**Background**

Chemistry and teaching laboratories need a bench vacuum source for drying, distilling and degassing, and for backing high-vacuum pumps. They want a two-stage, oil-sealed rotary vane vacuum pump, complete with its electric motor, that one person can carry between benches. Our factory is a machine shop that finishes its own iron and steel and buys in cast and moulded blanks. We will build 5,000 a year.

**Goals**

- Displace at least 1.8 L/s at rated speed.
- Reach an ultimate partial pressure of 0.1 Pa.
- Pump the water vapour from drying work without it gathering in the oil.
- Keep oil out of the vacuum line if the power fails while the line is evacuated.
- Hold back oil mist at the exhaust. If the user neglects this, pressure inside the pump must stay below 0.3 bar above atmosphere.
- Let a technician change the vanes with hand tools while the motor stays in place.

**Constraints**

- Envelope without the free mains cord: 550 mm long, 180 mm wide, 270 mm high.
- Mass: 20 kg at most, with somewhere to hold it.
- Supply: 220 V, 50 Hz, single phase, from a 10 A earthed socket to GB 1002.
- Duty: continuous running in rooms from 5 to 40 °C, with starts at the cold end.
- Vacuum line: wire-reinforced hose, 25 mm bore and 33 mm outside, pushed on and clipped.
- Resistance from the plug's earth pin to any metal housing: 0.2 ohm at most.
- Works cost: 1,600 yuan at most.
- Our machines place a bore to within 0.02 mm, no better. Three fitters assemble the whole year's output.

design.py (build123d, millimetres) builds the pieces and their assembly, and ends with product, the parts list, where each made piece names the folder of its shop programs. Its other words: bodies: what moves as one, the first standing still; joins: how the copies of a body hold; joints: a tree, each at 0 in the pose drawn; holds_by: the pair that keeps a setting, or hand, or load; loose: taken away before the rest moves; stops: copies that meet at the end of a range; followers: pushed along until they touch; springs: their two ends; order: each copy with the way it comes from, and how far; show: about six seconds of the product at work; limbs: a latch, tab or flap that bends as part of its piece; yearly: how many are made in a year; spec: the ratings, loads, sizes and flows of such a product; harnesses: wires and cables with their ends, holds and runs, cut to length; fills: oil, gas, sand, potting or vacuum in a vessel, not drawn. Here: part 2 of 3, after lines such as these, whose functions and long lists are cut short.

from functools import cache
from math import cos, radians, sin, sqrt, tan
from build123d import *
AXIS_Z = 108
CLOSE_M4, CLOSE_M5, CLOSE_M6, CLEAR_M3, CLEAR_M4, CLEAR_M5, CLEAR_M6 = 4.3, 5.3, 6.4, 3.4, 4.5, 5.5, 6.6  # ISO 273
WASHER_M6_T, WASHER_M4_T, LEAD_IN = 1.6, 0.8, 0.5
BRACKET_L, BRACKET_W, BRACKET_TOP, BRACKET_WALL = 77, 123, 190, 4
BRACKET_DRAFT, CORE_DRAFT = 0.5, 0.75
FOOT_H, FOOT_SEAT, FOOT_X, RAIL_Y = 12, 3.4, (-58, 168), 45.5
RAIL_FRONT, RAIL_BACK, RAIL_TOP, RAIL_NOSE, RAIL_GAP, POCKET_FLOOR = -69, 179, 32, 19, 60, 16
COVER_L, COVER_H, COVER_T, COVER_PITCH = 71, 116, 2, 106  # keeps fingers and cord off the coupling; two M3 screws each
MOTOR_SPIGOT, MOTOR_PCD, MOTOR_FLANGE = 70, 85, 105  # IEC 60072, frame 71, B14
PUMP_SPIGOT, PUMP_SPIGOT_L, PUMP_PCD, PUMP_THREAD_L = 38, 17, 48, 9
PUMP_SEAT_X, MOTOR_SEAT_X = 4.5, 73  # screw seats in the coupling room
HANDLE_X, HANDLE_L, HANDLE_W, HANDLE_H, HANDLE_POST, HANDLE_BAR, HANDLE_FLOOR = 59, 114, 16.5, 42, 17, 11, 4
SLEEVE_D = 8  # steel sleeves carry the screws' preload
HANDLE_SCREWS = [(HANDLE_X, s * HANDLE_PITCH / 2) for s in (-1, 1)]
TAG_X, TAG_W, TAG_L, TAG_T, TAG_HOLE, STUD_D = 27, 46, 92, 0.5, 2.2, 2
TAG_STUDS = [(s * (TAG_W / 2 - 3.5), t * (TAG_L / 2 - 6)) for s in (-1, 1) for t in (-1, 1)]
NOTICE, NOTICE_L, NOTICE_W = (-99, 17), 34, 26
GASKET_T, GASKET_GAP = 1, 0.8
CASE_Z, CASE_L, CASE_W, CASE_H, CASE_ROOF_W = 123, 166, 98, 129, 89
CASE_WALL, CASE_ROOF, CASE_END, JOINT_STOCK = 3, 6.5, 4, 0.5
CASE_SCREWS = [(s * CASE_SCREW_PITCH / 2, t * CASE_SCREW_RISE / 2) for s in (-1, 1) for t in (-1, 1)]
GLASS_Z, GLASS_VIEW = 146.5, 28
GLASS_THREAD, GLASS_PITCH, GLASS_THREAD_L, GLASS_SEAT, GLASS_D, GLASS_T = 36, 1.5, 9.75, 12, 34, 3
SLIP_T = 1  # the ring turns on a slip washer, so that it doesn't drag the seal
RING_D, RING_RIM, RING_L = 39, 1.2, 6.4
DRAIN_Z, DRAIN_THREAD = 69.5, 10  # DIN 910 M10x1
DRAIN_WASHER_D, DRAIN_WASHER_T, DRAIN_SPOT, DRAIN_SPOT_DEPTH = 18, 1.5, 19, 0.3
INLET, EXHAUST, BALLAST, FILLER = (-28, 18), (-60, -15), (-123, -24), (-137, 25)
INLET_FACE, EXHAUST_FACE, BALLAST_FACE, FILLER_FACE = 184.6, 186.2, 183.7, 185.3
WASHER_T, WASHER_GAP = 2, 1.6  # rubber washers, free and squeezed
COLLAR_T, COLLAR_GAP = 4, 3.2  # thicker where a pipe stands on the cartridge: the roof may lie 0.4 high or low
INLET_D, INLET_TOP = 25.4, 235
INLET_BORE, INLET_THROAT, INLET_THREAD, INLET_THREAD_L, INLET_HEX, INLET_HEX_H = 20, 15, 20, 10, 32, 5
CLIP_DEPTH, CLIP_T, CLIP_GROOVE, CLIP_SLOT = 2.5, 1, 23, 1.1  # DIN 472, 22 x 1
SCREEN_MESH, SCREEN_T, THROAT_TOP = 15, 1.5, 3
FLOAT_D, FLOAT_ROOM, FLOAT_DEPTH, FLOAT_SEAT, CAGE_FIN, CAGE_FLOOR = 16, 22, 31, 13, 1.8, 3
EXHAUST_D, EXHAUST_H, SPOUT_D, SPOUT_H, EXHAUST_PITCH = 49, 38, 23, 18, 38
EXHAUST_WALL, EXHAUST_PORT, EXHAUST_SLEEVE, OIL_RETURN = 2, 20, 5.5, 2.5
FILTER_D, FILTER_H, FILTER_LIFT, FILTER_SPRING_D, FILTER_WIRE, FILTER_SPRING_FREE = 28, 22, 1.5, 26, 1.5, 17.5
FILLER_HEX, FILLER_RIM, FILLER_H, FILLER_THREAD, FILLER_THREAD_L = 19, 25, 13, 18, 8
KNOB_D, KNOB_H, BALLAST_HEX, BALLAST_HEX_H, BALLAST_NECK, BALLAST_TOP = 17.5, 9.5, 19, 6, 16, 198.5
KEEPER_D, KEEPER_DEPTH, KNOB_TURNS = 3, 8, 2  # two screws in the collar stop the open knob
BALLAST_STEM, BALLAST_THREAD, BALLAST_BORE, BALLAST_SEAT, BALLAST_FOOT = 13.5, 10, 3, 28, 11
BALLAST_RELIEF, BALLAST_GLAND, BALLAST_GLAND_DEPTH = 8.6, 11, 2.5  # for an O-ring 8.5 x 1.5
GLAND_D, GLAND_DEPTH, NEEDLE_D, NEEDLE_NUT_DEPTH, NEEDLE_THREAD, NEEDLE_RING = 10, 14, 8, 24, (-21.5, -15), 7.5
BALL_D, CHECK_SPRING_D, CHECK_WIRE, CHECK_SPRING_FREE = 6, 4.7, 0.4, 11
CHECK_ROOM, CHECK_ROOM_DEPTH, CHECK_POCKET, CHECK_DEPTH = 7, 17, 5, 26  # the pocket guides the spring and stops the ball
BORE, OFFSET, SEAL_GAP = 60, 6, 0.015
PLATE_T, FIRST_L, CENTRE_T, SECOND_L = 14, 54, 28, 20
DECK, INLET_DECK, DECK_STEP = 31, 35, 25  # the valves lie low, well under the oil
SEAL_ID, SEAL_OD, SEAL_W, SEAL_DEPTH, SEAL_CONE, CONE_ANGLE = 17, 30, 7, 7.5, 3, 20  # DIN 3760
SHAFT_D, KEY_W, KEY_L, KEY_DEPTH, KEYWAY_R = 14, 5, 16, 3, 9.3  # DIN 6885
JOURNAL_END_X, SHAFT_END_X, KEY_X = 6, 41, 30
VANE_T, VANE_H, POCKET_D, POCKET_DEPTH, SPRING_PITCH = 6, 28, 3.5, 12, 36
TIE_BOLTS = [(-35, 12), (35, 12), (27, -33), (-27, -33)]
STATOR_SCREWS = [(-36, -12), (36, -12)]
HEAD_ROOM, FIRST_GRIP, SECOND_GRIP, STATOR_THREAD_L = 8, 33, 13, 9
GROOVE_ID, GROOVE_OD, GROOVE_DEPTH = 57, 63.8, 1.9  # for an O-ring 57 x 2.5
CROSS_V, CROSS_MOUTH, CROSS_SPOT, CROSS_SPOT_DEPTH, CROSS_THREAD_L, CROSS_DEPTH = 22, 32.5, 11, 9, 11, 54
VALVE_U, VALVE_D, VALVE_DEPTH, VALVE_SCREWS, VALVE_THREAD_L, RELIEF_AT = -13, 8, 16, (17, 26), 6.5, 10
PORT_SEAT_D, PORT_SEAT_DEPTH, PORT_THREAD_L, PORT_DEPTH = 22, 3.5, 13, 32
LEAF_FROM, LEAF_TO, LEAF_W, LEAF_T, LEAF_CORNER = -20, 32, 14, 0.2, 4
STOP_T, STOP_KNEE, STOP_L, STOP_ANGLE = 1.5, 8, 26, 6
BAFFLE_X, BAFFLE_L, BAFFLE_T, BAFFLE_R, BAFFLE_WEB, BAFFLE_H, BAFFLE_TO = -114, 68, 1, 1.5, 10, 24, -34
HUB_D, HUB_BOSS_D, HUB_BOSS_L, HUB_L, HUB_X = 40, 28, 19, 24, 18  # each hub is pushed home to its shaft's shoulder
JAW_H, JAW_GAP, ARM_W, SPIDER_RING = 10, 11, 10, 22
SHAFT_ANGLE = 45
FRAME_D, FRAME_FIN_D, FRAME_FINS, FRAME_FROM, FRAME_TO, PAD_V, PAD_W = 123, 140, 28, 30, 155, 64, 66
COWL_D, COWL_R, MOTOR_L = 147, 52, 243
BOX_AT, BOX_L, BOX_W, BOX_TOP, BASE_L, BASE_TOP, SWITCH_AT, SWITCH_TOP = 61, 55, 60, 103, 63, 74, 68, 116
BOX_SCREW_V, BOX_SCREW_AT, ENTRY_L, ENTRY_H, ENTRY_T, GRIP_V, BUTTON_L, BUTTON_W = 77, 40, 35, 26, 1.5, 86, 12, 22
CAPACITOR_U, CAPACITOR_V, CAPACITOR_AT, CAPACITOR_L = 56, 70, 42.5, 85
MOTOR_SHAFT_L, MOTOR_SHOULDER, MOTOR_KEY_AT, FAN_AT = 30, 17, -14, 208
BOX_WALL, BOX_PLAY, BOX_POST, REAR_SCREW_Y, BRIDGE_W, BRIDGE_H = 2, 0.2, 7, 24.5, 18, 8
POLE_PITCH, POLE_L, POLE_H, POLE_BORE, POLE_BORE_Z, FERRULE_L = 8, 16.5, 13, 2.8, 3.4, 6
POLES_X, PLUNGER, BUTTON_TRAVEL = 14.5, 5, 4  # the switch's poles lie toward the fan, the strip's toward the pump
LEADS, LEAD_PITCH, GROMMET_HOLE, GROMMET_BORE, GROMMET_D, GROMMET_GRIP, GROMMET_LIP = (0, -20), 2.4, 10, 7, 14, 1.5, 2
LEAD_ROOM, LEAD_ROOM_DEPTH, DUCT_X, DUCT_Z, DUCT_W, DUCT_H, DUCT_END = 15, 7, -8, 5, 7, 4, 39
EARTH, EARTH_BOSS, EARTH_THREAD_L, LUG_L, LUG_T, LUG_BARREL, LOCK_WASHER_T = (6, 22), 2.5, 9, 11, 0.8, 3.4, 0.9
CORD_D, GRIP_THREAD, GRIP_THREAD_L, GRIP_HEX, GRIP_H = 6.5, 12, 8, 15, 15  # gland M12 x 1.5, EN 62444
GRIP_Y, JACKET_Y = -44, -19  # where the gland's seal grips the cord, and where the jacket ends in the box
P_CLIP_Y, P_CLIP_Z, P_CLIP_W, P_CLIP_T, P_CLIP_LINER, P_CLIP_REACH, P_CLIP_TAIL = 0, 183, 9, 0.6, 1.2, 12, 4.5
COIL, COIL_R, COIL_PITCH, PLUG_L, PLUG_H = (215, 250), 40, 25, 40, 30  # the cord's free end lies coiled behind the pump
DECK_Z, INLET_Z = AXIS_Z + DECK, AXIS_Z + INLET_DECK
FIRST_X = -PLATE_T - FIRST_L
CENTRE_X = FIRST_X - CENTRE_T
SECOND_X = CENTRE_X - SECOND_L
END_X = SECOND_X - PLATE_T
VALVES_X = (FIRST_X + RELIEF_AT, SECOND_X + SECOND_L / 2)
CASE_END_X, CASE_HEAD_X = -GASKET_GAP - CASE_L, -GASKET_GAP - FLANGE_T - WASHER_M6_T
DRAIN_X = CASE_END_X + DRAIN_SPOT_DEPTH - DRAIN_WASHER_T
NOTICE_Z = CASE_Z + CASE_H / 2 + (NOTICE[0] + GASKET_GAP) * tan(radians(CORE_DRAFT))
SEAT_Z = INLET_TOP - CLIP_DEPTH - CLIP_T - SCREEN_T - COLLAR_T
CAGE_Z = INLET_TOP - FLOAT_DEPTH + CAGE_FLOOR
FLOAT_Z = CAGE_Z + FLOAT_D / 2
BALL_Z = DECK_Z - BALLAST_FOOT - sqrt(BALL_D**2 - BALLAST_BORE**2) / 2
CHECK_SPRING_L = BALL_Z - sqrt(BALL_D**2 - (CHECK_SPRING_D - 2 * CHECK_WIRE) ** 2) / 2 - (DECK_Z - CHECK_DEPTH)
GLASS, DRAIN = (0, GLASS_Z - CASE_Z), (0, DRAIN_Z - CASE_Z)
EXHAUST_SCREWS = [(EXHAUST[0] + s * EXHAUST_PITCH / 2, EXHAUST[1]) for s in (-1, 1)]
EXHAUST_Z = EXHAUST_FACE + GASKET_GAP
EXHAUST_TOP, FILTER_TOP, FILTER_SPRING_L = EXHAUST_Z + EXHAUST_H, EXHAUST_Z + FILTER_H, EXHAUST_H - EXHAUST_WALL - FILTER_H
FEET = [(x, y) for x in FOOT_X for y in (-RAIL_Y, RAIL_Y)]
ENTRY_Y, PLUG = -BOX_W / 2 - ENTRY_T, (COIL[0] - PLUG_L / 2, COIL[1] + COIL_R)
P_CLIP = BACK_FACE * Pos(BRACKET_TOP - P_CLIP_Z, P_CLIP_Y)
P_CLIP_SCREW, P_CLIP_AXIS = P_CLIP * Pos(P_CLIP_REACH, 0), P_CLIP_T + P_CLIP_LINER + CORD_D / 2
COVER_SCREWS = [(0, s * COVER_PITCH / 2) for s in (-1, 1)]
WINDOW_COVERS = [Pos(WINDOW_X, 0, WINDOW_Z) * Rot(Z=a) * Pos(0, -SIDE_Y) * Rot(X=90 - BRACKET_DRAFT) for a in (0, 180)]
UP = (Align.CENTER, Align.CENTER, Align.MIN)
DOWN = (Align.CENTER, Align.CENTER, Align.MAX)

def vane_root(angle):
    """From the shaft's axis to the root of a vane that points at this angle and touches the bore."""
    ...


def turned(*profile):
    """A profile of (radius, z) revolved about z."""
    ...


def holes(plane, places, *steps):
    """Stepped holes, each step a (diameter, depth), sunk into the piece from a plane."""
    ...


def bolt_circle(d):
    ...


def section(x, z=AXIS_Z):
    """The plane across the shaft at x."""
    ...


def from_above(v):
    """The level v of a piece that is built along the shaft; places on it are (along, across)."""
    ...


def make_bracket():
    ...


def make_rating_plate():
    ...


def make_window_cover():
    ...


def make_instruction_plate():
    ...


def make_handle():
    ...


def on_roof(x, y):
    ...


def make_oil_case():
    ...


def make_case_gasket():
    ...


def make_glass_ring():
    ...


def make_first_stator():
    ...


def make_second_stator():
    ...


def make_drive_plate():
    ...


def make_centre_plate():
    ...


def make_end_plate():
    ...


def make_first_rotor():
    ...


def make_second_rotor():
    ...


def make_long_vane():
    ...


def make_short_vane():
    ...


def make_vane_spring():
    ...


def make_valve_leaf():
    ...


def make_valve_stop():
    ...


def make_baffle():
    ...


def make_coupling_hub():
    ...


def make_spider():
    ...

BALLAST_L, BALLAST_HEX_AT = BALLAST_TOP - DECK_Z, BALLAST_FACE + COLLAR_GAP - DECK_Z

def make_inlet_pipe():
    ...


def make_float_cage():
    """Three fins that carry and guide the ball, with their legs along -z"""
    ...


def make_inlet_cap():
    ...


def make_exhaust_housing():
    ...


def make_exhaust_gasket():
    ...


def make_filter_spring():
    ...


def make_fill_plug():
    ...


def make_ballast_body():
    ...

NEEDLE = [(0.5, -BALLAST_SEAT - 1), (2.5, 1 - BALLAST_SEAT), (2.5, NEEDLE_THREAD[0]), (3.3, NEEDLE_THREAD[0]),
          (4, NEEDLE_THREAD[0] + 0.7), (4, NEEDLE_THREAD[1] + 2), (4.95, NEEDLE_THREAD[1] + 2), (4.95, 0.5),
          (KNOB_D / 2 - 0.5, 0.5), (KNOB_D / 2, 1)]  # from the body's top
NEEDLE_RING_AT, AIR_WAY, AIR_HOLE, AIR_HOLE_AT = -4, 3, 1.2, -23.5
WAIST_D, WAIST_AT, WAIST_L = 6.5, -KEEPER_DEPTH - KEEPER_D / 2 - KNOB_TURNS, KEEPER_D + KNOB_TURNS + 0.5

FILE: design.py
def make_ballast_knob():
    top = KNOB_H + 0.5
    with BuildPart() as knob:  # the head is knurled; drawn smooth
        add(turned((0, NEEDLE[0][1]), *NEEDLE, (KNOB_D / 2, KNOB_H), (KNOB_D / 2 - 0.5, top), (0, top)))
        with Locations((0, 0, NEEDLE_RING_AT - 1)):
            add(make_ring(NEEDLE_RING, 12, 2), mode=Mode.SUBTRACT)
        with Locations((0, 0, NEEDLE_THREAD[1])):
            add(make_ring(6.4, 9, 2), mode=Mode.SUBTRACT)  # thread relief
        with Locations((0, 0, WAIST_AT)):
            add(make_ring(WAIST_D, 12, WAIST_L), mode=Mode.SUBTRACT)  # takes the tips of the stop screws
        holes(Plane.XY.offset(top), [(0, 0)], (AIR_WAY, top - AIR_HOLE_AT + 0.5))
        holes(Plane.YZ.offset(3), [(0, AIR_HOLE_AT)], (AIR_HOLE, 3))  # meters the ballast air
    return knob.part


def make_check_spring():
    return make_ring(CHECK_SPRING_D - 2 * CHECK_WIRE, CHECK_SPRING_D, CHECK_SPRING_L)  # the coil's envelope


# ---------------------------------------------------------------- the bought motor

PAD = from_above(PAD_V) * Pos(BOX_AT, 0)
EARTH_SEAT = PAD * Pos(*EARTH, EARTH_BOSS)
BOX_SCREWS = [Pos(-BOX_W / 2, BOX_SCREW_V, BOX_SCREW_AT) * Rot(Y=-90),
              Pos(REAR_SCREW_Y, BOX_SCREW_V, BOX_AT + BOX_L / 2)]  # the second faces the fan


def make_motor_shield():
    r, eye, spigot = FRAME_D / 2, MOTOR_SHOULDER / 2 + 0.1, MOTOR_SPIGOT / 2
    with BuildPart() as shield:
        add(turned((eye, 2), (spigot - 5, 2), (spigot - 4, -2.5), (spigot, -2.5), (spigot, 0), (MOTOR_FLANGE / 2, 0), (MOTOR_FLANGE / 2, 8),
                   (48, 9), (48, 13), (54, 17), (r - 2, 24), (r + 1, 25), (r + 1, FRAME_FROM), (eye, FRAME_FROM)))
        with Locations((0, 0, FRAME_FROM)), PolarLocations(r, 3, 30):
            Cylinder(6, 9, align=DOWN)
        holes(Plane.XY.reverse(), bolt_circle(MOTOR_PCD), (6, 12))
    return shield.part


def make_motor_frame():
    with BuildPart() as frame:
        with BuildSketch(Plane.XY.offset(FRAME_FROM)):
            with PolarLocations(0, FRAME_FINS // 2, 180 / FRAME_FINS, 180):
                Rectangle(FRAME_FIN_D, 1.5)
            with Locations((0, PAD_V)):
                Rectangle(FRAME_D, 20, align=(Align.CENTER, Align.MIN), mode=Mode.SUBTRACT)
                Rectangle(PAD_W, 20, align=(Align.CENTER, Align.MAX))
            Circle(FRAME_D / 2)
            Circle(7.1, mode=Mode.SUBTRACT)
        extrude(amount=FRAME_TO - FRAME_FROM)
        holes(PAD, [LEADS], (GROMMET_HOLE, GROMMET_GRIP), (LEAD_ROOM, LEAD_ROOM_DEPTH))  # from the winding's end
        with Locations(EARTH_SEAT):
            Cylinder(5, EARTH_BOSS, align=DOWN)  # its face is bare of paint
        holes(EARTH_SEAT, [(0, 0)], (4, EARTH_THREAD_L))
    return frame.part


def make_motor_cowl():
    with BuildPart() as cowl:
        with Locations((0, 0, FRAME_TO)):
            Cylinder(COWL_D / 2, MOTOR_L - FRAME_TO, align=UP)
        fillet(edges().group_by(Axis.Z)[-1], COWL_R)
        offset(amount=-1, openings=faces().sort_by(Axis.Z)[0])
        with BuildSketch(Plane.XY.offset(MOTOR_L)), PolarLocations(28, 14):
            SlotOverall(30, 5)  # air grille
        extrude(amount=-8, mode=Mode.SUBTRACT)
        with BuildSketch(Plane.XY.offset(FRAME_TO)):  # rear shield and its lugs
            Circle(FRAME_D / 2 + 1)
            with PolarLocations(FRAME_D / 2, 3, 90):
                Rectangle(COWL_D - FRAME_D - 1, 10)
            Circle(7.1, mode=Mode.SUBTRACT)
        extrude(amount=14)
    return cowl.part


def make_motor_shaft():
    with BuildPart() as shaft:
        with Locations((0, 0, -MOTOR_SHAFT_L)):
            Cylinder(SHAFT_D / 2, MOTOR_SHAFT_L + FAN_AT, align=UP)
        chamfer(edges().group_by(Axis.Z)[0], 0.7)
        Cylinder(MOTOR_SHOULDER / 2, FRAME_FROM - 1, align=UP)
        with Locations((0, 0, MOTOR_KEY_AT)):
            Box(SHAFT_D / 2 - KEY_DEPTH + KEY_W, KEY_W, 20, align=(Align.MIN, Align.CENTER, Align.CENTER))
        with Locations((0, 0, FAN_AT)):  # fan
            Cylinder(14, 22)
            with PolarLocations(32, 7):
                Box(44, 3, 22)
    return shaft.part


def box_block(at, length, width, top, edge):
    with BuildPart() as block:
        with BuildSketch(from_above(PAD_V)), Locations((at, 0)):
            RectangleRounded(length, width, 3)
        extrude(amount=top - PAD_V)
        fillet(edges().group_by(Axis.Y)[-1], edge)
    return block.part


def entry_wall(play=0):
    """The upright of the base that carries the gland; the cover slides down round it"""
    with BuildPart() as wall:
        with BuildSketch(Plane.YZ.offset(ENTRY_Y)), Locations((GRIP_V, SWITCH_AT)):
            Rectangle(ENTRY_H - 2 + 2 * play, ENTRY_L - 3 + 2 * play)
        extrude(amount=ENTRY_T + BOX_WALL)
    return wall.part


def lead_duct():
    """The capacitor's leads run under cover, through its foot and the base's wall"""
    with BuildPart() as duct:
        with BuildSketch(Plane(PAD * Location((DUCT_X, DUCT_END, DUCT_Z), (90, 0, 0)))):
            SlotOverall(DUCT_W, DUCT_H)
        extrude(amount=DUCT_END - BOX_W / 2 + BOX_WALL)
    return duct.part


def make_motor_box_base():
    front, back, side = SWITCH_AT - BASE_L / 2 + BOX_WALL - BOX_AT, BOX_L / 2 - BOX_WALL, BOX_W / 2 - BOX_WALL
    entry = Plane.YZ.offset(ENTRY_Y)
    with BuildPart() as base:
        add(box_block(SWITCH_AT, BASE_L, PAD_W, BASE_TOP, 1))
        with BuildSketch(Plane(PAD)), Locations(((front + back) / 2, 0)):  # open to the pad on both sides of a bridge
            Rectangle(back - front, 2 * side)
            Rectangle(back - front, BRIDGE_W, mode=Mode.SUBTRACT)
        extrude(amount=BASE_TOP - PAD_V, mode=Mode.SUBTRACT)
        with Locations(PAD * Pos((front + back) / 2, 0, BRIDGE_H)):
            Box(back - front, BRIDGE_W, BRIDGE_H, align=UP, mode=Mode.SUBTRACT)
        with Locations(*BOX_SCREWS), Locations((0, 0, -BOX_WALL)):  # posts with blind holes for the cover's screws
            Cylinder(BOX_POST / 2, BOX_POST + 1, align=DOWN)
            Box(BOX_POST, BOX_SCREW_V - PAD_V, BOX_POST + 1, align=(Align.CENTER, Align.MAX, Align.MAX))
            Cylinder(1.5, BOX_POST, align=DOWN, mode=Mode.SUBTRACT)
        add(entry_wall())
        with BuildSketch(entry), Locations((GRIP_V + 2, SWITCH_AT)):
            RectangleRounded(ENTRY_H, ENTRY_L, 3)  # its rim laps over the cover
        extrude(amount=ENTRY_T - BOX_PLAY)
        with Locations(entry), Locations((GRIP_V, BOX_AT)):
            Cylinder(GRIP_THREAD / 2 + 2.5, GRIP_THREAD_L, align=UP)  # boss
            Cylinder(GRIP_THREAD / 2, GRIP_THREAD_L, align=UP, mode=Mode.SUBTRACT)
        add(lead_duct(), mode=Mode.SUBTRACT)
    return base.part


def make_motor_box():
    with BuildPart() as box:  # the cover, with its hood over the switch
        add([box_block(BOX_AT, BOX_L, BOX_W, BOX_TOP, 2.5), box_block(SWITCH_AT, 33, 29, 107, 1), box_block(SWITCH_AT, 30, 26, SWITCH_TOP, 1)])
        with Locations((0, GRIP_V - 3, BOX_AT - 28)), GridLocations(12, 0, 5, 1):
            Box(3, 36, 5)  # ribs
        with Locations(PAD):
            Box(BOX_L - 2 * BOX_WALL, BOX_W - 2 * BOX_WALL, BOX_TOP - BOX_WALL - PAD_V, align=UP, mode=Mode.SUBTRACT)
            Box(BUTTON_L + 2 * BOX_PLAY, BUTTON_W + 2 * BOX_PLAY, SWITCH_TOP, align=UP, mode=Mode.SUBTRACT)
            with Locations((SWITCH_AT - BOX_AT, 0)):
                Box(26, BUTTON_W + 2 * BOX_PLAY, SWITCH_TOP - BOX_WALL - PAD_V, align=UP, mode=Mode.SUBTRACT)
                Box(BASE_L + 2 * BOX_PLAY, PAD_W, BASE_TOP - PAD_V, align=UP, mode=Mode.SUBTRACT)
        add(entry_wall(BOX_PLAY), mode=Mode.SUBTRACT)
        with Locations(*BOX_SCREWS):
            Cylinder(CLEAR_M3 / 2, BOX_WALL, align=DOWN, mode=Mode.SUBTRACT)
    return box.part


def screw_terminals():
    """Two poles, each with a screw clamp for one wire to 2.5 mm2 at either end; brass and screws are one with the housing"""
    with BuildPart() as poles:
        Box(POLE_PITCH, 5, 2.5, align=UP)
        with GridLocations(POLE_PITCH, 0, 2, 1):
            Box(POLE_PITCH - 1, POLE_L, 2 * POLE_BORE_Z, align=UP)
        with GridLocations(POLE_PITCH, POLE_L / 2, 2, 2):
            Cylinder(3, POLE_H, align=UP)
            with Locations((0, 0, POLE_H)):
                Cylinder(2.2, 3, align=DOWN, mode=Mode.SUBTRACT)
                Box(4, 0.8, 4, align=DOWN, mode=Mode.SUBTRACT)
        with GridLocations(POLE_PITCH, POLE_L, 2, 2), Locations(Location((0, 0, POLE_BORE_Z), (90, 0, 0))):
            Cylinder(POLE_BORE / 2, 2 * FERRULE_L, mode=Mode.SUBTRACT)
    return poles.part


def make_motor_switch():
    height = SWITCH_TOP - 3 - BUTTON_TRAVEL - PAD_V - BRIDGE_H
    with BuildPart() as switch:
        with BuildSketch(), Locations((0, 2)):
            RectangleRounded(10, 14, 2)
        extrude(amount=height)
        Box(POLES_X - POLE_PITCH + 1, 6, 2 * POLE_BORE_Z, align=(Align.MIN, Align.CENTER, Align.MIN))
        with Locations((POLES_X, 0)):
            add(screw_terminals())
        with Locations((0, 0, height)):
            Box(PLUNGER + BOX_PLAY, PLUNGER + BOX_PLAY, 3 * BUTTON_TRAVEL, align=DOWN, mode=Mode.SUBTRACT)
    return switch.part


def make_motor_button():
    with BuildPart() as button:
        with Locations((0, SWITCH_TOP + 1.5, BOX_AT)):
            Box(BUTTON_W, 9, BUTTON_L)
        fillet(edges().group_by(Axis.Y)[-1], 1)
        with Locations(faces().sort_by(Axis.Y)[0]):
            Box(PLUNGER, PLUNGER, 3 * BUTTON_TRAVEL, align=UP)
    return button.part


def make_motor_grommet():
    with BuildPart() as grommet:
        with Locations((0, 0, -GROMMET_GRIP / 2)):
            Cylinder(GROMMET_D / 2, GROMMET_GRIP + 2 * GROMMET_LIP)
        Hole(GROMMET_BORE / 2)
        fillet(edges().filter_by(GeomType.CIRCLE), 0.8)
        with Locations((0, 0, -GROMMET_GRIP)):
            add(make_ring(GROMMET_HOLE, GROMMET_D, GROMMET_GRIP), mode=Mode.SUBTRACT)
    return grommet.part


def make_motor_capacitor():
    with BuildPart() as can:
        with Locations((CAPACITOR_U, CAPACITOR_V, CAPACITOR_AT)):
            Cylinder(16, CAPACITOR_L, align=UP)
        fillet(edges(), 3)
        with Locations((PAD_W / 2, PAD_V, SWITCH_AT)):
            Box(10, 8, 40, align=(Align.MIN, Align.MIN, Align.CENTER))
        add(lead_duct(), mode=Mode.SUBTRACT)
    return can.part


@cache
def make_motor_screw():
    with BuildPart() as head:
        add(make_pan_screw(5))
        split(bisect_by=Plane.XY)  # the head alone
    return head.part


# ---------------------------------------------------------------- standard parts

def make_ring(bore, d, t):
    return turned((bore / 2, 0), (d / 2, 0), (d / 2, t), (bore / 2, t))


def make_o_ring(bore, cord):
    return Torus((bore + cord) / 2, cord / 2)


@cache
def make_socket_screw(d, length, head=True):
    top = d if head else 0
    with BuildPart() as screw:
        Cylinder(d / 2, length, align=DOWN)
        if head:
            Cylinder({4: 7, 5: 8.5, 6: 10}[d] / 2, top, align=UP)
        chamfer(edges().group_by(Axis.Z)[0] + edges().group_by(Axis.Z)[-1], 0.5)
        with BuildSketch(Plane.XY.offset(top)):
            RegularPolygon((d - 1 if head else d / 2) / 2, 6, major_radius=False)
        extrude(amount=-d / 2, mode=Mode.SUBTRACT)
    return screw.part


@cache
def make_pan_screw(length, d=4):
    head, height = {3: (5.6, 2.4), 4: (8, 3.1), 5: (9.5, 3.7)}[d]
    with BuildPart() as screw:
        Cylinder(d / 2, length, align=DOWN)
        Cylinder(head / 2, height, align=UP)
        fillet(edges().group_by(Axis.Z)[-1], 0.55 * height)
        with Locations((0, 0, height)), PolarLocations(0, 2, angular_range=180):
            Box(d, 1, height, mode=Mode.SUBTRACT)  # cross recess
    return screw.part


def make_lock_nut():
    with BuildPart() as nut:
        with BuildSketch():
            RegularPolygon(4, 6, major_radius=False)
        extrude(amount=4.7)
        Cylinder(3.75, 6.2, align=UP)
        fillet(edges().group_by(Axis.Z)[-1], 0.6)
        Hole(2.5)
    return nut.part


def make_drive_stud():
    r = (STUD_D + 0.02) / 2  # its raised grooves are a plain tight shank
    with BuildPart() as stud:
        add(turned((0, -4), (r - 0.2, -4), (r, -3.5), (r, 0), (1.8, 0), (1.8, 1.3), (0, 1.3)))
        fillet(edges().group_by(Axis.Z)[-1], 1.2)
    return stud.part


def make_drain_plug():
    with BuildPart() as plug:
        add(turned((0, -8), (4.3, -8), (5, -7.3), (5, 0), (7, 0), (7, 2.5), (6.5, 3), (0, 3)))
        with BuildSketch():
            RegularPolygon(5, 6, major_radius=False)
        extrude(amount=9)
    return plug.part


def make_key():
    with BuildPart() as key:
        with BuildSketch():
            SlotOverall(KEY_L, KEY_W)
        extrude(amount=KEY_W)
        chamfer(edges().group_by(Axis.Z)[0] + edges().group_by(Axis.Z)[-1], 0.3)
    return key.part


def make_shaft_seal():
    r, h, w = SEAL_ID / 2, (SEAL_OD - SEAL_ID) / 2, SEAL_W
    ring = [(0.93, 0), (1, 0.1), (1, 0.9), (0.93, 1), (0.76, 1), (0.72, 0.95), (0.72, 0.28)]
    lip = [(0.3, 0.28), (0.25, 0.42), (0.3, 0.56), (0.3, 0.76), (0.36, 0.8), (0.36, 0.88), (0.3, 0.95), (0.23, 0.95),
           (0, 0.72), (0.205, 0.28), (0.22, 0)]
    with BuildPart() as seal:
        with BuildSketch(Plane.XZ):
            Polygon(*[(r + a * h, b * w) for a, b in ring], *[(r + a * w, b * w) for a, b in lip], align=None)
            with Locations((r + 0.34 * w, 0.66 * w)):
                Circle(0.07 * w)  # garter spring
        revolve(axis=Axis.Z)
    return seal.part


def make_foot_washer():
    return turned((CLOSE_M5 / 2, -FOOT_SEAT), (6.3, -FOOT_SEAT), (6.3, 1 - FOOT_SEAT), (CLOSE_M5 / 2, 1 - FOOT_SEAT))


def make_foot():
    with BuildPart() as foot:
        Cone(10.5, 12.5, FOOT_H, align=DOWN)
        fillet(edges().group_by(Axis.Z)[0], 1.26)
        holes(Plane.XY, [(0, 0)], (CLOSE_M5, FOOT_SEAT - 1), (12.6, FOOT_SEAT), (11, FOOT_H))
    return foot.part


def make_inlet_screen():
    with BuildPart() as screen:
        with BuildSketch(Plane.XY.offset(SCREEN_T)):
            Circle(SCREEN_MESH / 2 + 2)
            with GridLocations(3.2, 3.2, 5, 5):
                Rectangle(2.8, 2.8, mode=Mode.SUBTRACT)  # wire mesh
        extrude(amount=-0.5)
        add(make_ring(SCREEN_MESH, FLOAT_ROOM - 0.2, SCREEN_T))
    return screen.part


def make_circlip():
    r = CLIP_GROOVE / 2
    with BuildPart() as clip:
        with BuildSketch():
            Circle(r)
            with Locations((0, -0.5)):
                Circle(r - 2, mode=Mode.SUBTRACT)
            with PolarLocations(r - 2.2, 2, -118, 112):  # lugs
                Circle(2)
                Circle(1, mode=Mode.SUBTRACT)
            Rectangle(5, 2 * r, align=(Align.CENTER, Align.MAX), mode=Mode.SUBTRACT)
        extrude(amount=CLIP_T)
    return clip.part


def make_mist_filter():
    r, bore = FILTER_D / 2, EXHAUST_PORT / 2
    return turned((bore, 0), (r, 0), (r, FILTER_H), (0, FILTER_H), (0, FILTER_H - 1), (bore, FILTER_H - 1))


def make_cord_gland():
    r, t = GRIP_HEX / 2 - 0.3, GRIP_THREAD / 2
    with BuildPart() as gland:  # body, seal and dome nut are one, as tightened on the cord
        add(turned((0, -GRIP_THREAD_L), (t - 0.7, -GRIP_THREAD_L), (t, 0.7 - GRIP_THREAD_L), (t, 5), (r, 5), (r, GRIP_H), (0, GRIP_H)))
        fillet(edges().group_by(Axis.Z)[-1], 3)
        for z, height in ((0, 4), (5, 6)):
            with BuildSketch(Plane.XY.offset(z)):
                RegularPolygon(GRIP_HEX / 2, 6, major_radius=False)
            extrude(amount=height)
        Hole(CORD_D / 2)
    return gland.part


def make_cord_clip():
    with BuildPart() as band:
        with BuildSketch(Plane.XZ):
            Rectangle(P_CLIP_REACH + P_CLIP_TAIL, 2 * P_CLIP_T, align=Align.MIN)  # its two legs, screwed shut
            with Locations((0, P_CLIP_AXIS)):
                Circle(P_CLIP_AXIS)
                Circle(P_CLIP_AXIS - P_CLIP_T, mode=Mode.SUBTRACT)
        extrude(amount=P_CLIP_W / 2, both=True)
        fillet(edges().filter_by(Axis.Z).group_by(Axis.X)[-1], 3)
        holes(Plane.XY.offset(2 * P_CLIP_T), [(P_CLIP_REACH, 0)], (CLOSE_M4, 2 * P_CLIP_T))
    return band.part


def make_cord_clip_liner():
    return make_ring(CORD_D, CORD_D + 2 * P_CLIP_LINER, P_CLIP_W + 2)


def make_lock_washer():
    return make_ring(4.1, 7.6, LOCK_WASHER_T)  # pressed flat, without its slit


def make_earth_lug():
    with BuildPart() as lug:
        with BuildSketch():
            Circle(4)
            Rectangle(LUG_L, 3, align=(Align.MIN, Align.CENTER))
            Circle(CLOSE_M4 / 2, mode=Mode.SUBTRACT)
        extrude(amount=LUG_T)
        with BuildSketch(Plane.YZ.offset(LUG_L)), Locations((0, LUG_BARREL / 2)):
            RectangleRounded(LUG_BARREL + 0.5, LUG_BARREL, 1.5)  # the barrel, as crimped
        extrude(amount=-5)
    return lug.part


def make_mains_plug():
    with BuildPart() as plug:  # GB 1002, three flat pins
        with BuildSketch():
            RectangleRounded(34, PLUG_H, 10)
        with BuildSketch(Plane.XY.offset(PLUG_L)):
            RectangleRounded(14, 14, 5)
        loft(ruled=True)
        with PolarLocations(8, 3, 90):
            Box(6.4, 1.5, 18, align=DOWN)
    return plug.part


# ---------------------------------------------------------------- assembly

def on_axis(x, angle=0, z=AXIS_Z):
    return section(x, z).location * Rot(Z=angle)


def in_slot(x, angle, out=0):
    """The place of a vane's root, with z pointing along the slot."""
    return on_axis(x, angle) * Pos(vane_root(angle) + out, 0) * Rot(Y=90)


def on_deck(x, lift=0):
    return Location((x, 0, DECK_Z + lift), (0, 0, 90))


FLIP = Rot(X=180)
FIRST_MID, SECOND_MID, MOTOR_HUB_X = FIRST_X + FIRST_L / 2, SECOND_X + SECOND_L / 2, HUB_X + 2 * HUB_L + JAW_GAP
VANES = [(FIRST_MID, SHAFT_ANGLE), (FIRST_MID, SHAFT_ANGLE + 180), (SECOND_MID, SHAFT_ANGLE + 90), (SECOND_MID, SHAFT_ANGLE + 270)]
SPRINGS = [(FIRST_MID - SPRING_PITCH / 2, 0), (FIRST_MID + SPRING_PITCH / 2, 0), (SECOND_MID, 2)]  # x, first vane of the pair
HUBS = [on_axis(HUB_X, SHAFT_ANGLE), on_axis(MOTOR_HUB_X, SHAFT_ANGLE) * FLIP]
MOTOR = on_axis(BRACKET_L)
BOX = MOTOR * PAD

if __name__ == "__main__":
    assembly = Compound(children=[
        Location() * make_bracket(),  # Bracket-1
        *[Pos(x, y, FOOT_H) * make_foot() for x, y in FEET],  # Foot
        *[Pos(x, y, FOOT_H) * make_foot_washer() for x, y in FEET],  # Foot washer
        *[Pos(x, y, FOOT_H - FOOT_SEAT) * FLIP * make_pan_screw(16, 5) for x, y in FEET],  # Foot screw
        *[Pos(x, y, POCKET_FLOOR) * make_lock_nut() for x, y in FEET],  # Foot nut
        Pos(HANDLE_X, 0, BRACKET_TOP) * make_handle(),  # Handle-1
        *[Pos(x, y, BRACKET_TOP) * make_ring(CLOSE_M6, SLEEVE_D, HANDLE_FLOOR) for x, y in HANDLE_SCREWS],  # Handle sleeve
        *[Pos(x, y, BRACKET_TOP + HANDLE_FLOOR) * make_ring(CLOSE_M6, 11, WASHER_M6_T) for x, y in HANDLE_SCREWS],  # Handle washer
        *[Pos(x, y, BRACKET_TOP + HANDLE_FLOOR + WASHER_M6_T) * make_socket_screw(6, 16) for x, y in HANDLE_SCREWS],  # Handle screw
        Pos(TAG_X, 0, BRACKET_TOP) * make_rating_plate(),  # Rating plate-1
        *[Pos(TAG_X + x, y, BRACKET_TOP + TAG_T) * make_drive_stud() for x, y in TAG_STUDS],  # Drive stud
        *[place * make_window_cover() for place in WINDOW_COVERS],  # Window cover
        *[place * Pos(*p, COVER_T) * make_pan_screw(6, 3) for place in WINDOW_COVERS for p in COVER_SCREWS],  # Cover screw

        on_axis(-PLATE_T) * make_drive_plate(),  # Drive plate-1
        on_axis(FIRST_X) * make_first_stator(),  # First stator-1
        on_axis(CENTRE_X) * make_centre_plate(),  # Centre plate-1
        on_axis(SECOND_X) * make_second_stator(),  # Second stator-1
        on_axis(END_X) * make_end_plate(),  # End plate-1
        Location((CENTRE_X + CENTRE_T / 2, CROSS_MOUTH, AXIS_Z + CROSS_V), (-90, 0, 0)) * make_socket_screw(10, 8, False),  # Passage plug-1
        *[on_axis(FIRST_X + FIRST_GRIP) * Pos(*p) * make_socket_screw(4, 40) for p in STATOR_SCREWS],  # First stator screw
        *[on_axis(CENTRE_X - SECOND_GRIP) * Pos(*p) * FLIP * make_socket_screw(4, 20) for p in STATOR_SCREWS],  # Second stator screw
        *[on_axis(END_X - WASHER_M6_T) * Pos(*p) * make_ring(CLOSE_M6, 12, WASHER_M6_T) for p in TIE_BOLTS],  # Tie washer
        *[on_axis(END_X - WASHER_M6_T) * Pos(*p) * FLIP * make_socket_screw(6, 130) for p in TIE_BOLTS],  # Tie bolt
        on_axis(PUMP_SPIGOT_L - SEAL_DEPTH + SEAL_W) * FLIP * make_shaft_seal(),  # Shaft seal-1
        on_axis(-GROOVE_DEPTH / 2) * make_o_ring(GROOVE_ID, 2.5),  # Plate O-ring-1
        *[on_axis(PUMP_SEAT_X) * Pos(*p) * make_socket_screw(5, 12) for p in bolt_circle(PUMP_PCD)],  # Cartridge screw
        on_axis(FIRST_X, SHAFT_ANGLE) * make_first_rotor(),  # First rotor-1
        on_axis(SECOND_X, SHAFT_ANGLE + 90) * make_second_rotor(),  # Second rotor-1
        *[in_slot(*v) * make_long_vane() for v in VANES[:2]],  # Long vane
        *[in_slot(*v) * make_short_vane() for v in VANES[2:]],  # Short vane
        *[in_slot(x, VANES[k][1], POCKET_DEPTH) * FLIP * make_vane_spring() for x, k in SPRINGS],  # Vane spring
        *[on_deck(x) * make_valve_leaf() for x in VALVES_X],  # Valve leaf
        *[on_deck(x, LEAF_T) * make_valve_stop() for x in VALVES_X],  # Valve stop
        on_deck(BAFFLE_X + BAFFLE_L / 2, LEAF_T + STOP_T) * make_baffle(),  # Baffle-1
        *[on_deck(x, LEAF_T + STOP_T + BAFFLE_T) * Pos(u, 0) * make_pan_screw(8) for x in VALVES_X for u in VALVE_SCREWS],  # Valve screw

        on_axis(-GASKET_T, z=CASE_Z) * make_case_gasket(),  # Case gasket-1
        on_axis(-GASKET_GAP, z=CASE_Z) * Rot(Y=180) * make_oil_case(),  # Oil case-1
        *[on_axis(CASE_HEAD_X, z=CASE_Z) * Pos(*p) * make_ring(CLOSE_M6, 11, WASHER_M6_T) for p in CASE_SCREWS],  # Case washer
        *[on_axis(CASE_HEAD_X, z=CASE_Z) * Pos(*p) * FLIP * make_socket_screw(6, 20) for p in CASE_SCREWS],  # Case screw
        on_axis(CASE_END_X + GLASS_SEAT - WASHER_T, z=GLASS_Z) * make_ring(GLASS_VIEW + 1, GLASS_D, WASHER_T),  # Glass seal-1
        on_axis(CASE_END_X + RING_L, z=GLASS_Z) * make_ring(GLASS_VIEW + 1, GLASS_D, SLIP_T),  # Slip washer-1
        on_axis(CASE_END_X + RING_L + SLIP_T, z=GLASS_Z) * make_ring(0, GLASS_D, GLASS_T),  # Sight glass-1
        on_axis(CASE_END_X, 90, GLASS_Z) * make_glass_ring(),  # Glass ring-1
        on_axis(DRAIN_X, z=DRAIN_Z) * make_ring(DRAIN_THREAD + 0.2, DRAIN_WASHER_D, DRAIN_WASHER_T),  # Drain washer-1
        on_axis(DRAIN_X, z=DRAIN_Z) * FLIP * make_drain_plug(),  # Drain plug-1
        Pos(*FILLER, FILLER_FACE) * make_ring(FILLER_THREAD, FILLER_RIM, WASHER_T),  # Fill washer-1
        Pos(*FILLER, FILLER_FACE + WASHER_GAP) * make_fill_plug(),  # Fill plug-1
        Pos(*NOTICE, NOTICE_Z) * Rot(Y=-CORE_DRAFT) * make_instruction_plate(),  # Instruction plate-1

        Pos(*INLET, INLET_Z) * make_inlet_pipe(),  # Inlet pipe-1
        Pos(*INLET, INLET_Z - PORT_SEAT_DEPTH / 2) * make_o_ring(18, 2.5),  # Inlet O-ring-1
        Pos(*INLET, INLET_FACE) * make_ring(INLET_D - 0.9, INLET_HEX, COLLAR_T),  # Inlet washer-1
        Pos(*INLET, CAGE_Z) * FLIP * make_float_cage(),  # Float cage-1
        Pos(*INLET, FLOAT_Z) * Sphere(FLOAT_D / 2),  # Float ball-1
        Pos(*INLET, SEAT_Z) * make_ring(FLOAT_SEAT, FLOAT_ROOM + 1, COLLAR_T),  # Float seat-1
        Pos(*INLET, SEAT_Z + COLLAR_T) * make_inlet_screen(),  # Inlet screen-1
        Pos(*INLET, SEAT_Z + COLLAR_T + SCREEN_T) * make_circlip(),  # Inlet circlip-1
        Pos(*INLET, INLET_TOP) * make_inlet_cap(),  # Inlet cap-1
        Pos(*EXHAUST, EXHAUST_FACE) * make_exhaust_gasket(),  # Exhaust gasket-1
        Pos(*EXHAUST, EXHAUST_Z) * make_mist_filter(),  # Mist filter-1
        Pos(*EXHAUST, FILTER_TOP) * make_filter_spring(),  # Filter spring-1
        Pos(*EXHAUST, EXHAUST_Z) * make_exhaust_housing(),  # Exhaust housing-1
        *[Pos(x, y, EXHAUST_FACE) * make_ring(CLOSE_M4, EXHAUST_SLEEVE, GASKET_GAP + EXHAUST_H) for x, y in EXHAUST_SCREWS],  # Exhaust sleeve

        *[Pos(x, y, EXHAUST_TOP) * make_ring(CLOSE_M4, 9, WASHER_M4_T) for x, y in EXHAUST_SCREWS],  # Exhaust washer
        *[Pos(x, y, EXHAUST_TOP + WASHER_M4_T) * make_pan_screw(45) for x, y in EXHAUST_SCREWS],  # Exhaust screw
        Pos(*BALLAST, DECK_Z - CHECK_DEPTH) * make_check_spring(),  # Check spring-1
        Pos(*BALLAST, BALL_Z) * Sphere(BALL_D / 2),  # Check ball-1
        Pos(*BALLAST, DECK_Z - BALLAST_GLAND_DEPTH / 2) * make_o_ring(8.5, 1.5),  # Ballast O-ring-1
        Pos(*BALLAST, BALLAST_FACE) * make_ring(BALLAST_STEM - 0.5, 23, COLLAR_T),  # Ballast washer-1
        Pos(*BALLAST, DECK_Z) * make_ballast_body(),  # Ballast body-1
        Pos(*BALLAST, BALLAST_TOP) * make_ballast_knob(),  # Ballast knob-1
        Pos(*BALLAST, BALLAST_TOP + NEEDLE_RING_AT) * make_o_ring(NEEDLE_RING, 1.5),  # Knob O-ring-1
        *[Pos(*BALLAST, BALLAST_TOP - KEEPER_DEPTH) * Rot(X=a) * Pos(Z=BALLAST_HEX / 2) * make_pan_screw(6, KEEPER_D) for a in (90, -90)],  # Knob stop screw

        on_axis(KEY_X, SHAFT_ANGLE) * Pos(SHAFT_D / 2 - KEY_DEPTH, 0) * Rot(Y=90) * make_key(),  # Key-1
        *[place * make_coupling_hub() for place in HUBS],  # Coupling hub
        *[place * Pos(HUB_BOSS_D / 2, 0, HUB_BOSS_L / 2) * Rot(Y=90) * make_socket_screw(5, 5, False) for place in HUBS],  # Set screw
        on_axis(HUB_X + HUB_L + (JAW_GAP - JAW_H) / 2, SHAFT_ANGLE) * make_spider(),  # Spider-1
        MOTOR * make_motor_shield(),  # Motor shield-1
        MOTOR * make_motor_frame(),  # Motor frame-1
        MOTOR * make_motor_cowl(),  # Motor cowl-1
        MOTOR * make_motor_box_base(),  # Motor box base-1
        MOTOR * make_motor_box(),  # Motor terminal box-1
        BOX * Pos(Z=BRIDGE_H) * make_motor_switch(),  # Motor switch-1
        BOX * Pos(-POLES_X, 0, BRIDGE_H) * screw_terminals(),  # Motor terminal strip-1
        BOX * Pos(*LEADS) * make_motor_grommet(),  # Motor grommet-1
        MOTOR * make_motor_button(),  # Motor switch button-1
        MOTOR * make_motor_capacitor(),  # Motor capacitor-1
        MOTOR * Rot(Z=SHAFT_ANGLE) * make_motor_shaft(),  # Motor shaft-1
        *[MOTOR * Rot(Z=a) * Pos(FRAME_D / 2, 0, FRAME_FROM - 9) * FLIP * make_motor_screw() for a in (30, 150, 270)],  # Motor screw head
        *[MOTOR * Rot(Z=a) * Pos(COWL_D / 2, 0, FRAME_TO + 7) * Rot(Y=90) * make_motor_screw() for a in (90, 210, 330)],  # Motor screw head
        *[MOTOR * place * make_pan_screw(8, 3) for place in BOX_SCREWS],  # Motor box screw
        *[on_axis(MOTOR_SEAT_X - WASHER_M6_T) * Pos(*p) * make_ring(CLOSE_M6, 12, WASHER_M6_T) for p in bolt_circle(MOTOR_PCD)],  # Flange washer
        *[on_axis(MOTOR_SEAT_X - WASHER_M6_T) * Pos(*p) * FLIP * make_socket_screw(6, 16) for p in bolt_circle(MOTOR_PCD)],  # Flange screw

        BOX * Pos(0, ENTRY_Y, GRIP_V - PAD_V) * Rot(X=90) * make_cord_gland(),  # Cord gland-1
        MOTOR * EARTH_SEAT * Rot(Z=180) * make_earth_lug(),  # Earth lug-1
        MOTOR * EARTH_SEAT * Pos(Z=LUG_T) * make_lock_washer(),  # Lock washer-1
        MOTOR * EARTH_SEAT * Pos(Z=LUG_T + LOCK_WASHER_T) * make_pan_screw(8),  # Earth screw-1
        P_CLIP * make_cord_clip(),  # Cord clip-1
        P_CLIP * Pos(0, P_CLIP_W / 2 + 1, P_CLIP_AXIS) * Rot(X=90) * make_cord_clip_liner(),  # Cord clip liner-1
        P_CLIP_SCREW * Pos(Z=2 * P_CLIP_T) * make_ring(CLOSE_M4, 9, WASHER_M4_T),  # Clip washer-1
        P_CLIP_SCREW * Pos(Z=2 * P_CLIP_T + WASHER_M4_T) * make_lock_washer(),  # Lock washer-2
        P_CLIP_SCREW * Pos(Z=2 * P_CLIP_T + WASHER_M4_T + LOCK_WASHER_T) * make_socket_screw(4, 10),  # Clip screw-1
        Pos(PLUG[0] + PLUG_L, PLUG[1], PLUG_H / 2) * Rot(X=90) * Rot(Y=-90) * make_mains_plug(),  # Mains plug-1
    ])


def made(name, material, finish, **more):
    return {name: {"folder": name.lower().replace(" ", "_"), "material": material, "finish": finish, **more}}


def bought(name, what, material=None, finish=None, **more):
    looks = {key: value for key, value in (("material", material), ("finish", finish)) if value}
    return {name: {"bought": what, **looks, **more}}


def thread(d, pitch, start, end, male=False):
    return {"male": male, "d": d, "pitch": pitch, "from": start, "to": end}


def copies(name, count):
    return [f"{name}-{k + 1}" for k in range(count)]


def put(what, way=None, travel=30):
    step = {"put": [what] if isinstance(what, str) else what}
    return {**step, "from": way, "travel": travel} if way else step


def radial(angle):
    return [0, cos(radians(angle)), sin(radians(angle))]


def rotor_group(name, vanes, springs, angle):
    return {"group": name, "steps": [put(f"{name}-1"), put(f"{vanes}-1", radial(angle)),
                                     put(springs, radial(angle + 180), 50), put(f"{vanes}-2", radial(angle + 180))]}


def in_box(x, y, z):
    """A point measured from the motor's pad under the button."""
    return [BRACKET_L + BOX_AT + x, y, AXIS_Z + PAD_V + z]


def terminal(copy, x, side):
    """A screw clamp on the near (-1) or far (1) side of the switch or the strip; each takes one ferrule."""
    return {"on": copy, "by": "ferrule", "at": in_box(x, side * POLE_L / 2, BRIDGE_H + POLE_BORE_Z), "out": [0, side, 0]}


def winding_lead(i, j):
    at = in_box(LEADS[0] + i * LEAD_PITCH / 2, LEADS[1] + j * LEAD_PITCH / 2, -LEAD_ROOM_DEPTH)
    return {"on": "Motor frame-1", "by": "lead", "at": at, "out": ABOVE}


def capacitor_lead(i):
    return {"on": "Motor capacitor-1", "by": "lead", "at": in_box(DUCT_X + i * LEAD_PITCH / 2, DUCT_END, DUCT_Z), "out": NEAR}


ABOVE, BELOW, PUMP_END, MOTOR_END = [0, 0, 1], [0, 0, -1], [-1, 0, 0], [1, 0, 0]
NEAR, FAR = [0, -1, 0], [0, 1, 0]
MOTOR_NAME = ("single-phase capacitor-start motor IEC 71 B14, 220 V 370 W, 1400 rpm, anticlockwise at the shaft end, "
              "starting torque 2.5 times rated, with two-pole switch, thermal protector and earth terminal")
P_CLIP_NAME = "P-clip 6 mm, band 9 wide, rubber-lined steel, M4"
FOOT_NAME = "rubber foot 25 x 12, screw hole M5, 14 kg"
SMALL_WASHER = "small plain washer ISO 7092, 6.4 x 11 x 1.6"
NBR = ("rubber NBR", "black rubber")
VACUUM = ["Inlet pipe-1", "Drive plate-1", "First stator-1", "Centre plate-1", "Second stator-1", "End plate-1"]
CRESCENT_U = (BORE - OFFSET) / 2  # between rotor and bore

# Wiring. The cord's live and neutral go to a two-pole latching switch (250 V, 10 A, motor duty), its earth to a screw of its own
# in the motor's frame. Behind the switch, U1 feeds both windings through the thermal protector and U2 is their return; Z1 and Z2
# put the capacitor (75 uF, 250 V) in series with the starting winding and its centrifugal switch
AMPS = 4.2  # at full load; the start takes about 21 A, and only then do Z1 and Z2 carry current
LIVE_X, NEUTRAL_X = POLES_X - POLE_PITCH / 2, POLES_X + POLE_PITCH / 2
Z1_X, Z2_X = -LIVE_X, -NEUTRAL_X
LEAD = "0.75 mm2 silicone 600 V"
MOTOR_LEADS = {
    "name": "Motor leads", "after": "Motor frame-1",
    "ends": {"U1": winding_lead(1, -1), "U2": winding_lead(1, 1), "Z1": winding_lead(-1, -1), "Z2": winding_lead(-1, 1),
             "load L": terminal("Motor switch-1", LIVE_X, -1), "load N": terminal("Motor switch-1", NEUTRAL_X, -1),
             "pole 1": terminal("Motor terminal strip-1", Z1_X, -1), "pole 2": terminal("Motor terminal strip-1", Z2_X, -1)},
    "runs": [["U1", 30, "load L"], ["U2", 36, "load N"], ["Z1", 29, "pole 1"], ["Z2", 35, "pole 2"]],
    "wires": [["U1", "U1.1", "load L.1", f"{LEAD} brown", AMPS], ["U2", "U2.1", "load N.1", f"{LEAD} blue", AMPS],
              ["Z1", "Z1.1", "pole 1.1", f"{LEAD} red"], ["Z2", "Z2.1", "pole 2.1", f"{LEAD} white"]]}
CAPACITOR_LEADS = {
    "name": "Capacitor leads", "after": "Motor capacitor-1",
    "ends": {"C1": capacitor_lead(1), "C2": capacitor_lead(-1),
             "pole 1": terminal("Motor terminal strip-1", Z1_X, 1), "pole 2": terminal("Motor terminal strip-1", Z2_X, 1)},
    "runs": [["C1", 28, in_box(Z1_X + 2, 21, 10), "pole 1"], ["C2", 31, in_box(Z2_X + 3, 21, 11), "pole 2"]],
    "wires": [["Z1", "C1.1", "pole 1.1", f"{LEAD} red"], ["Z2", "C2.1", "pole 2.1", f"{LEAD} white"]]}
# The cord, 1.5 m outside the box, loops from the gland over the motor's neck to a clip on the bracket, which takes its pull.
# It is threaded through the gland before its lug is crimped on; the earth core is the longest, and lets go last.
# The motor's spigot and its four flange screws bear on bare, milled metal, and so earth the bracket and the pump.
CORD_COIL = [(Pos(*COIL, CORD_D / 2) * Rot(Z=90 + a) * Pos(COIL_R + COIL_PITCH * a / 360, 0)).position for a in range(90, 811, 45)]
MAINS_CORD = {
    "name": "Mains cord", "after": "Cord clip-1",
    "ends": {"plug": {"on": "Mains plug-1", "by": "mould", "at": [*PLUG, PLUG_H / 2], "out": PUMP_END},
             "jacket": {"by": "strip", "at": in_box(0, JACKET_Y, GRIP_V - PAD_V), "along": FAR},
             "line L": {**terminal("Motor switch-1", LIVE_X, 1), "after": "Earth screw-1"},
             "line N": {**terminal("Motor switch-1", NEUTRAL_X, 1), "after": "Earth screw-1"},
             "earth": {"on": "Earth screw-1", "drawn": "Earth lug-1", "by": "ring M4", "fitted_in_place": True, "after": "Earth screw-1",
                       "at": in_box(EARTH[0] - LUG_L, EARTH[1], EARTH_BOSS + LUG_BARREL / 2), "out": PUMP_END}},
    "holds": {"clip": {"by": "Cord clip liner-1", "at": (P_CLIP * Pos(Z=P_CLIP_AXIS)).position, "along": NEAR},
              "gland": {"by": "Cord gland-1", "at": in_box(0, GRIP_Y, GRIP_V - PAD_V), "along": FAR, "after": "Cord gland-1"}},
    "runs": [["plug", 1350, *CORD_COIL, [115, 170, 4], [105, 115, 50], [90, 80, 155], "clip",
              140, [83, -45, 184], [90, -68, 187], [111, -77, 191], [132, -66, 194], "gland", JACKET_Y - GRIP_Y, "jacket"],
             ["jacket", 65, in_box(8, -4, 23), in_box(8, 15, 28), in_box(9, 24, 17), "line L"],
             ["jacket", 70, in_box(11, -7, 25), in_box(13, 16, 29), in_box(14, 24, 17), "line N"],
             ["jacket", 90, in_box(-12, -5, 29), in_box(-20, 17, 30), in_box(-20, 24, 12), in_box(-13, 20, 3), "earth"]],
    "cables": [{"kind": "3x0.75 rubber mains cord H05RN-F", "d": CORD_D, "from": "plug", "to": "jacket",
                "cores": [["L", "L", "1", "brown", AMPS], ["N", "N", "2", "blue", AMPS], ["PE", "E", "3", "green-yellow", 0]]}],
    "wires": [["L", "jacket.1", "line L.1", "0.75 mm2 brown", AMPS], ["N", "jacket.2", "line N.1", "0.75 mm2 blue", AMPS],
              ["PE", "jacket.3", "earth.1", "0.75 mm2 green-yellow"]]}

product = {
    "name": "Two-stage rotary vane vacuum pump",
    "yearly": 5000,
    "pieces": {
        **made("Bracket", "aluminium A380", "#b4b7bb paint"),
        **made("Oil case", "aluminium A380", "#b4b7bb paint", threads=[
            thread(GLASS_THREAD, GLASS_PITCH, [*GLASS, CASE_L], [*GLASS, CASE_L - GLASS_THREAD_L]),
            thread(FILLER_THREAD, 1.5, *[[-FILLER[1], FILLER_FACE - CASE_Z - d, on_roof(*FILLER)[0]] for d in (0, CASE_ROOF)])]),
        **made("Handle", "PA6-GF30", "black plastic"),
        **made("Rating plate", "aluminium 1050-H14", "aluminium"),
        **made("Instruction plate", "aluminium 1050-H14", "aluminium"),
        **made("Window cover", "phenolic laminate", "black plastic"),
        **made("Case gasket", *NBR),
        **made("Glass ring", "aluminium 6061-T6", "aluminium", threads=[thread(GLASS_THREAD, GLASS_PITCH, [0, 0, 2], [0, 0, RING_L], True)]),
        **made("Drive plate", "cast iron", "cast iron"),
        **made("First stator", "cast iron", "cast iron", threads=[
            thread(INLET_THREAD, 1.5, *[[INLET[1], INLET_DECK - d, INLET[0] - FIRST_X] for d in (PORT_SEAT_DEPTH, PORT_THREAD_L)])]),
        **made("Centre plate", "cast iron", "cast iron", threads=[
            thread(10, 1, *[[CROSS_MOUTH - d, CROSS_V, CENTRE_T / 2] for d in (0, CROSS_THREAD_L)])]),
        **made("Second stator", "cast iron", "cast iron"),
        **made("End plate", "cast iron", "cast iron", threads=[
            thread(BALLAST_THREAD, 1, *[[BALLAST[1], DECK - d, BALLAST[0] - END_X] for d in (BALLAST_GLAND_DEPTH, BALLAST_FOOT + 1)])]),
        **made("First rotor", "alloy steel 42CrMo4", "steel"),
        **made("Second rotor", "alloy steel 42CrMo4", "steel"),
        **made("Long vane", "phenolic laminate", "#6b4423 plastic"),
        **made("Short vane", "phenolic laminate", "#6b4423 plastic"),
        **made("Vane spring", "spring steel", "steel"),
        **made("Valve leaf", "stainless spring steel 301", "stainless steel", flexible=True),
        **made("Valve stop", "steel DC01", "steel"),
        **made("Baffle", "galvanised steel DX51D", "zinc steel"),
        **made("Coupling hub", "free-cutting steel 11SMnPb30", "zinc steel"),
        **made("Spider", *NBR),
        **made("Inlet pipe", "free-cutting steel 11SMnPb30", "nickel", threads=[
            thread(INLET_THREAD, 1.5, [0, 0, -PORT_SEAT_DEPTH], [0, 0, -INLET_THREAD_L], True)]),
        **made("Float cage", "acetal (POM)", "white plastic"),
        **made("Inlet cap", *NBR),
        **made("Exhaust housing", "PA6", "#f3efe2 plastic"),
        **made("Exhaust gasket", *NBR),
        **made("Filter spring", "stainless steel 304", "stainless steel"),
        **made("Fill plug", "PA6", "#f3f1ec plastic", threads=[thread(FILLER_THREAD, 1.5, [0, 0, 0], [0, 0, -FILLER_THREAD_L], True)]),
        **made("Ballast body", "brass C360", "nickel", threads=[
            thread(BALLAST_THREAD, 1, [0, 0, -BALLAST_GLAND_DEPTH], [0, 0, -BALLAST_FOOT], True),
            thread(NEEDLE_D, 1, [0, 0, BALLAST_L - GLAND_DEPTH], [0, 0, BALLAST_L - NEEDLE_NUT_DEPTH])]),
        **made("Ballast knob", "brass C360", "nickel", threads=[thread(NEEDLE_D, 1, *[[0, 0, z] for z in NEEDLE_THREAD], True)]),
        **made("Check spring", "stainless steel 304", "stainless steel"),
        **bought("Motor shield", MOTOR_NAME, "aluminium", "black paint", grams=600,
                 threads=[thread(6, 1, [*p, 0], [*p, 12]) for p in bolt_circle(MOTOR_PCD)]),
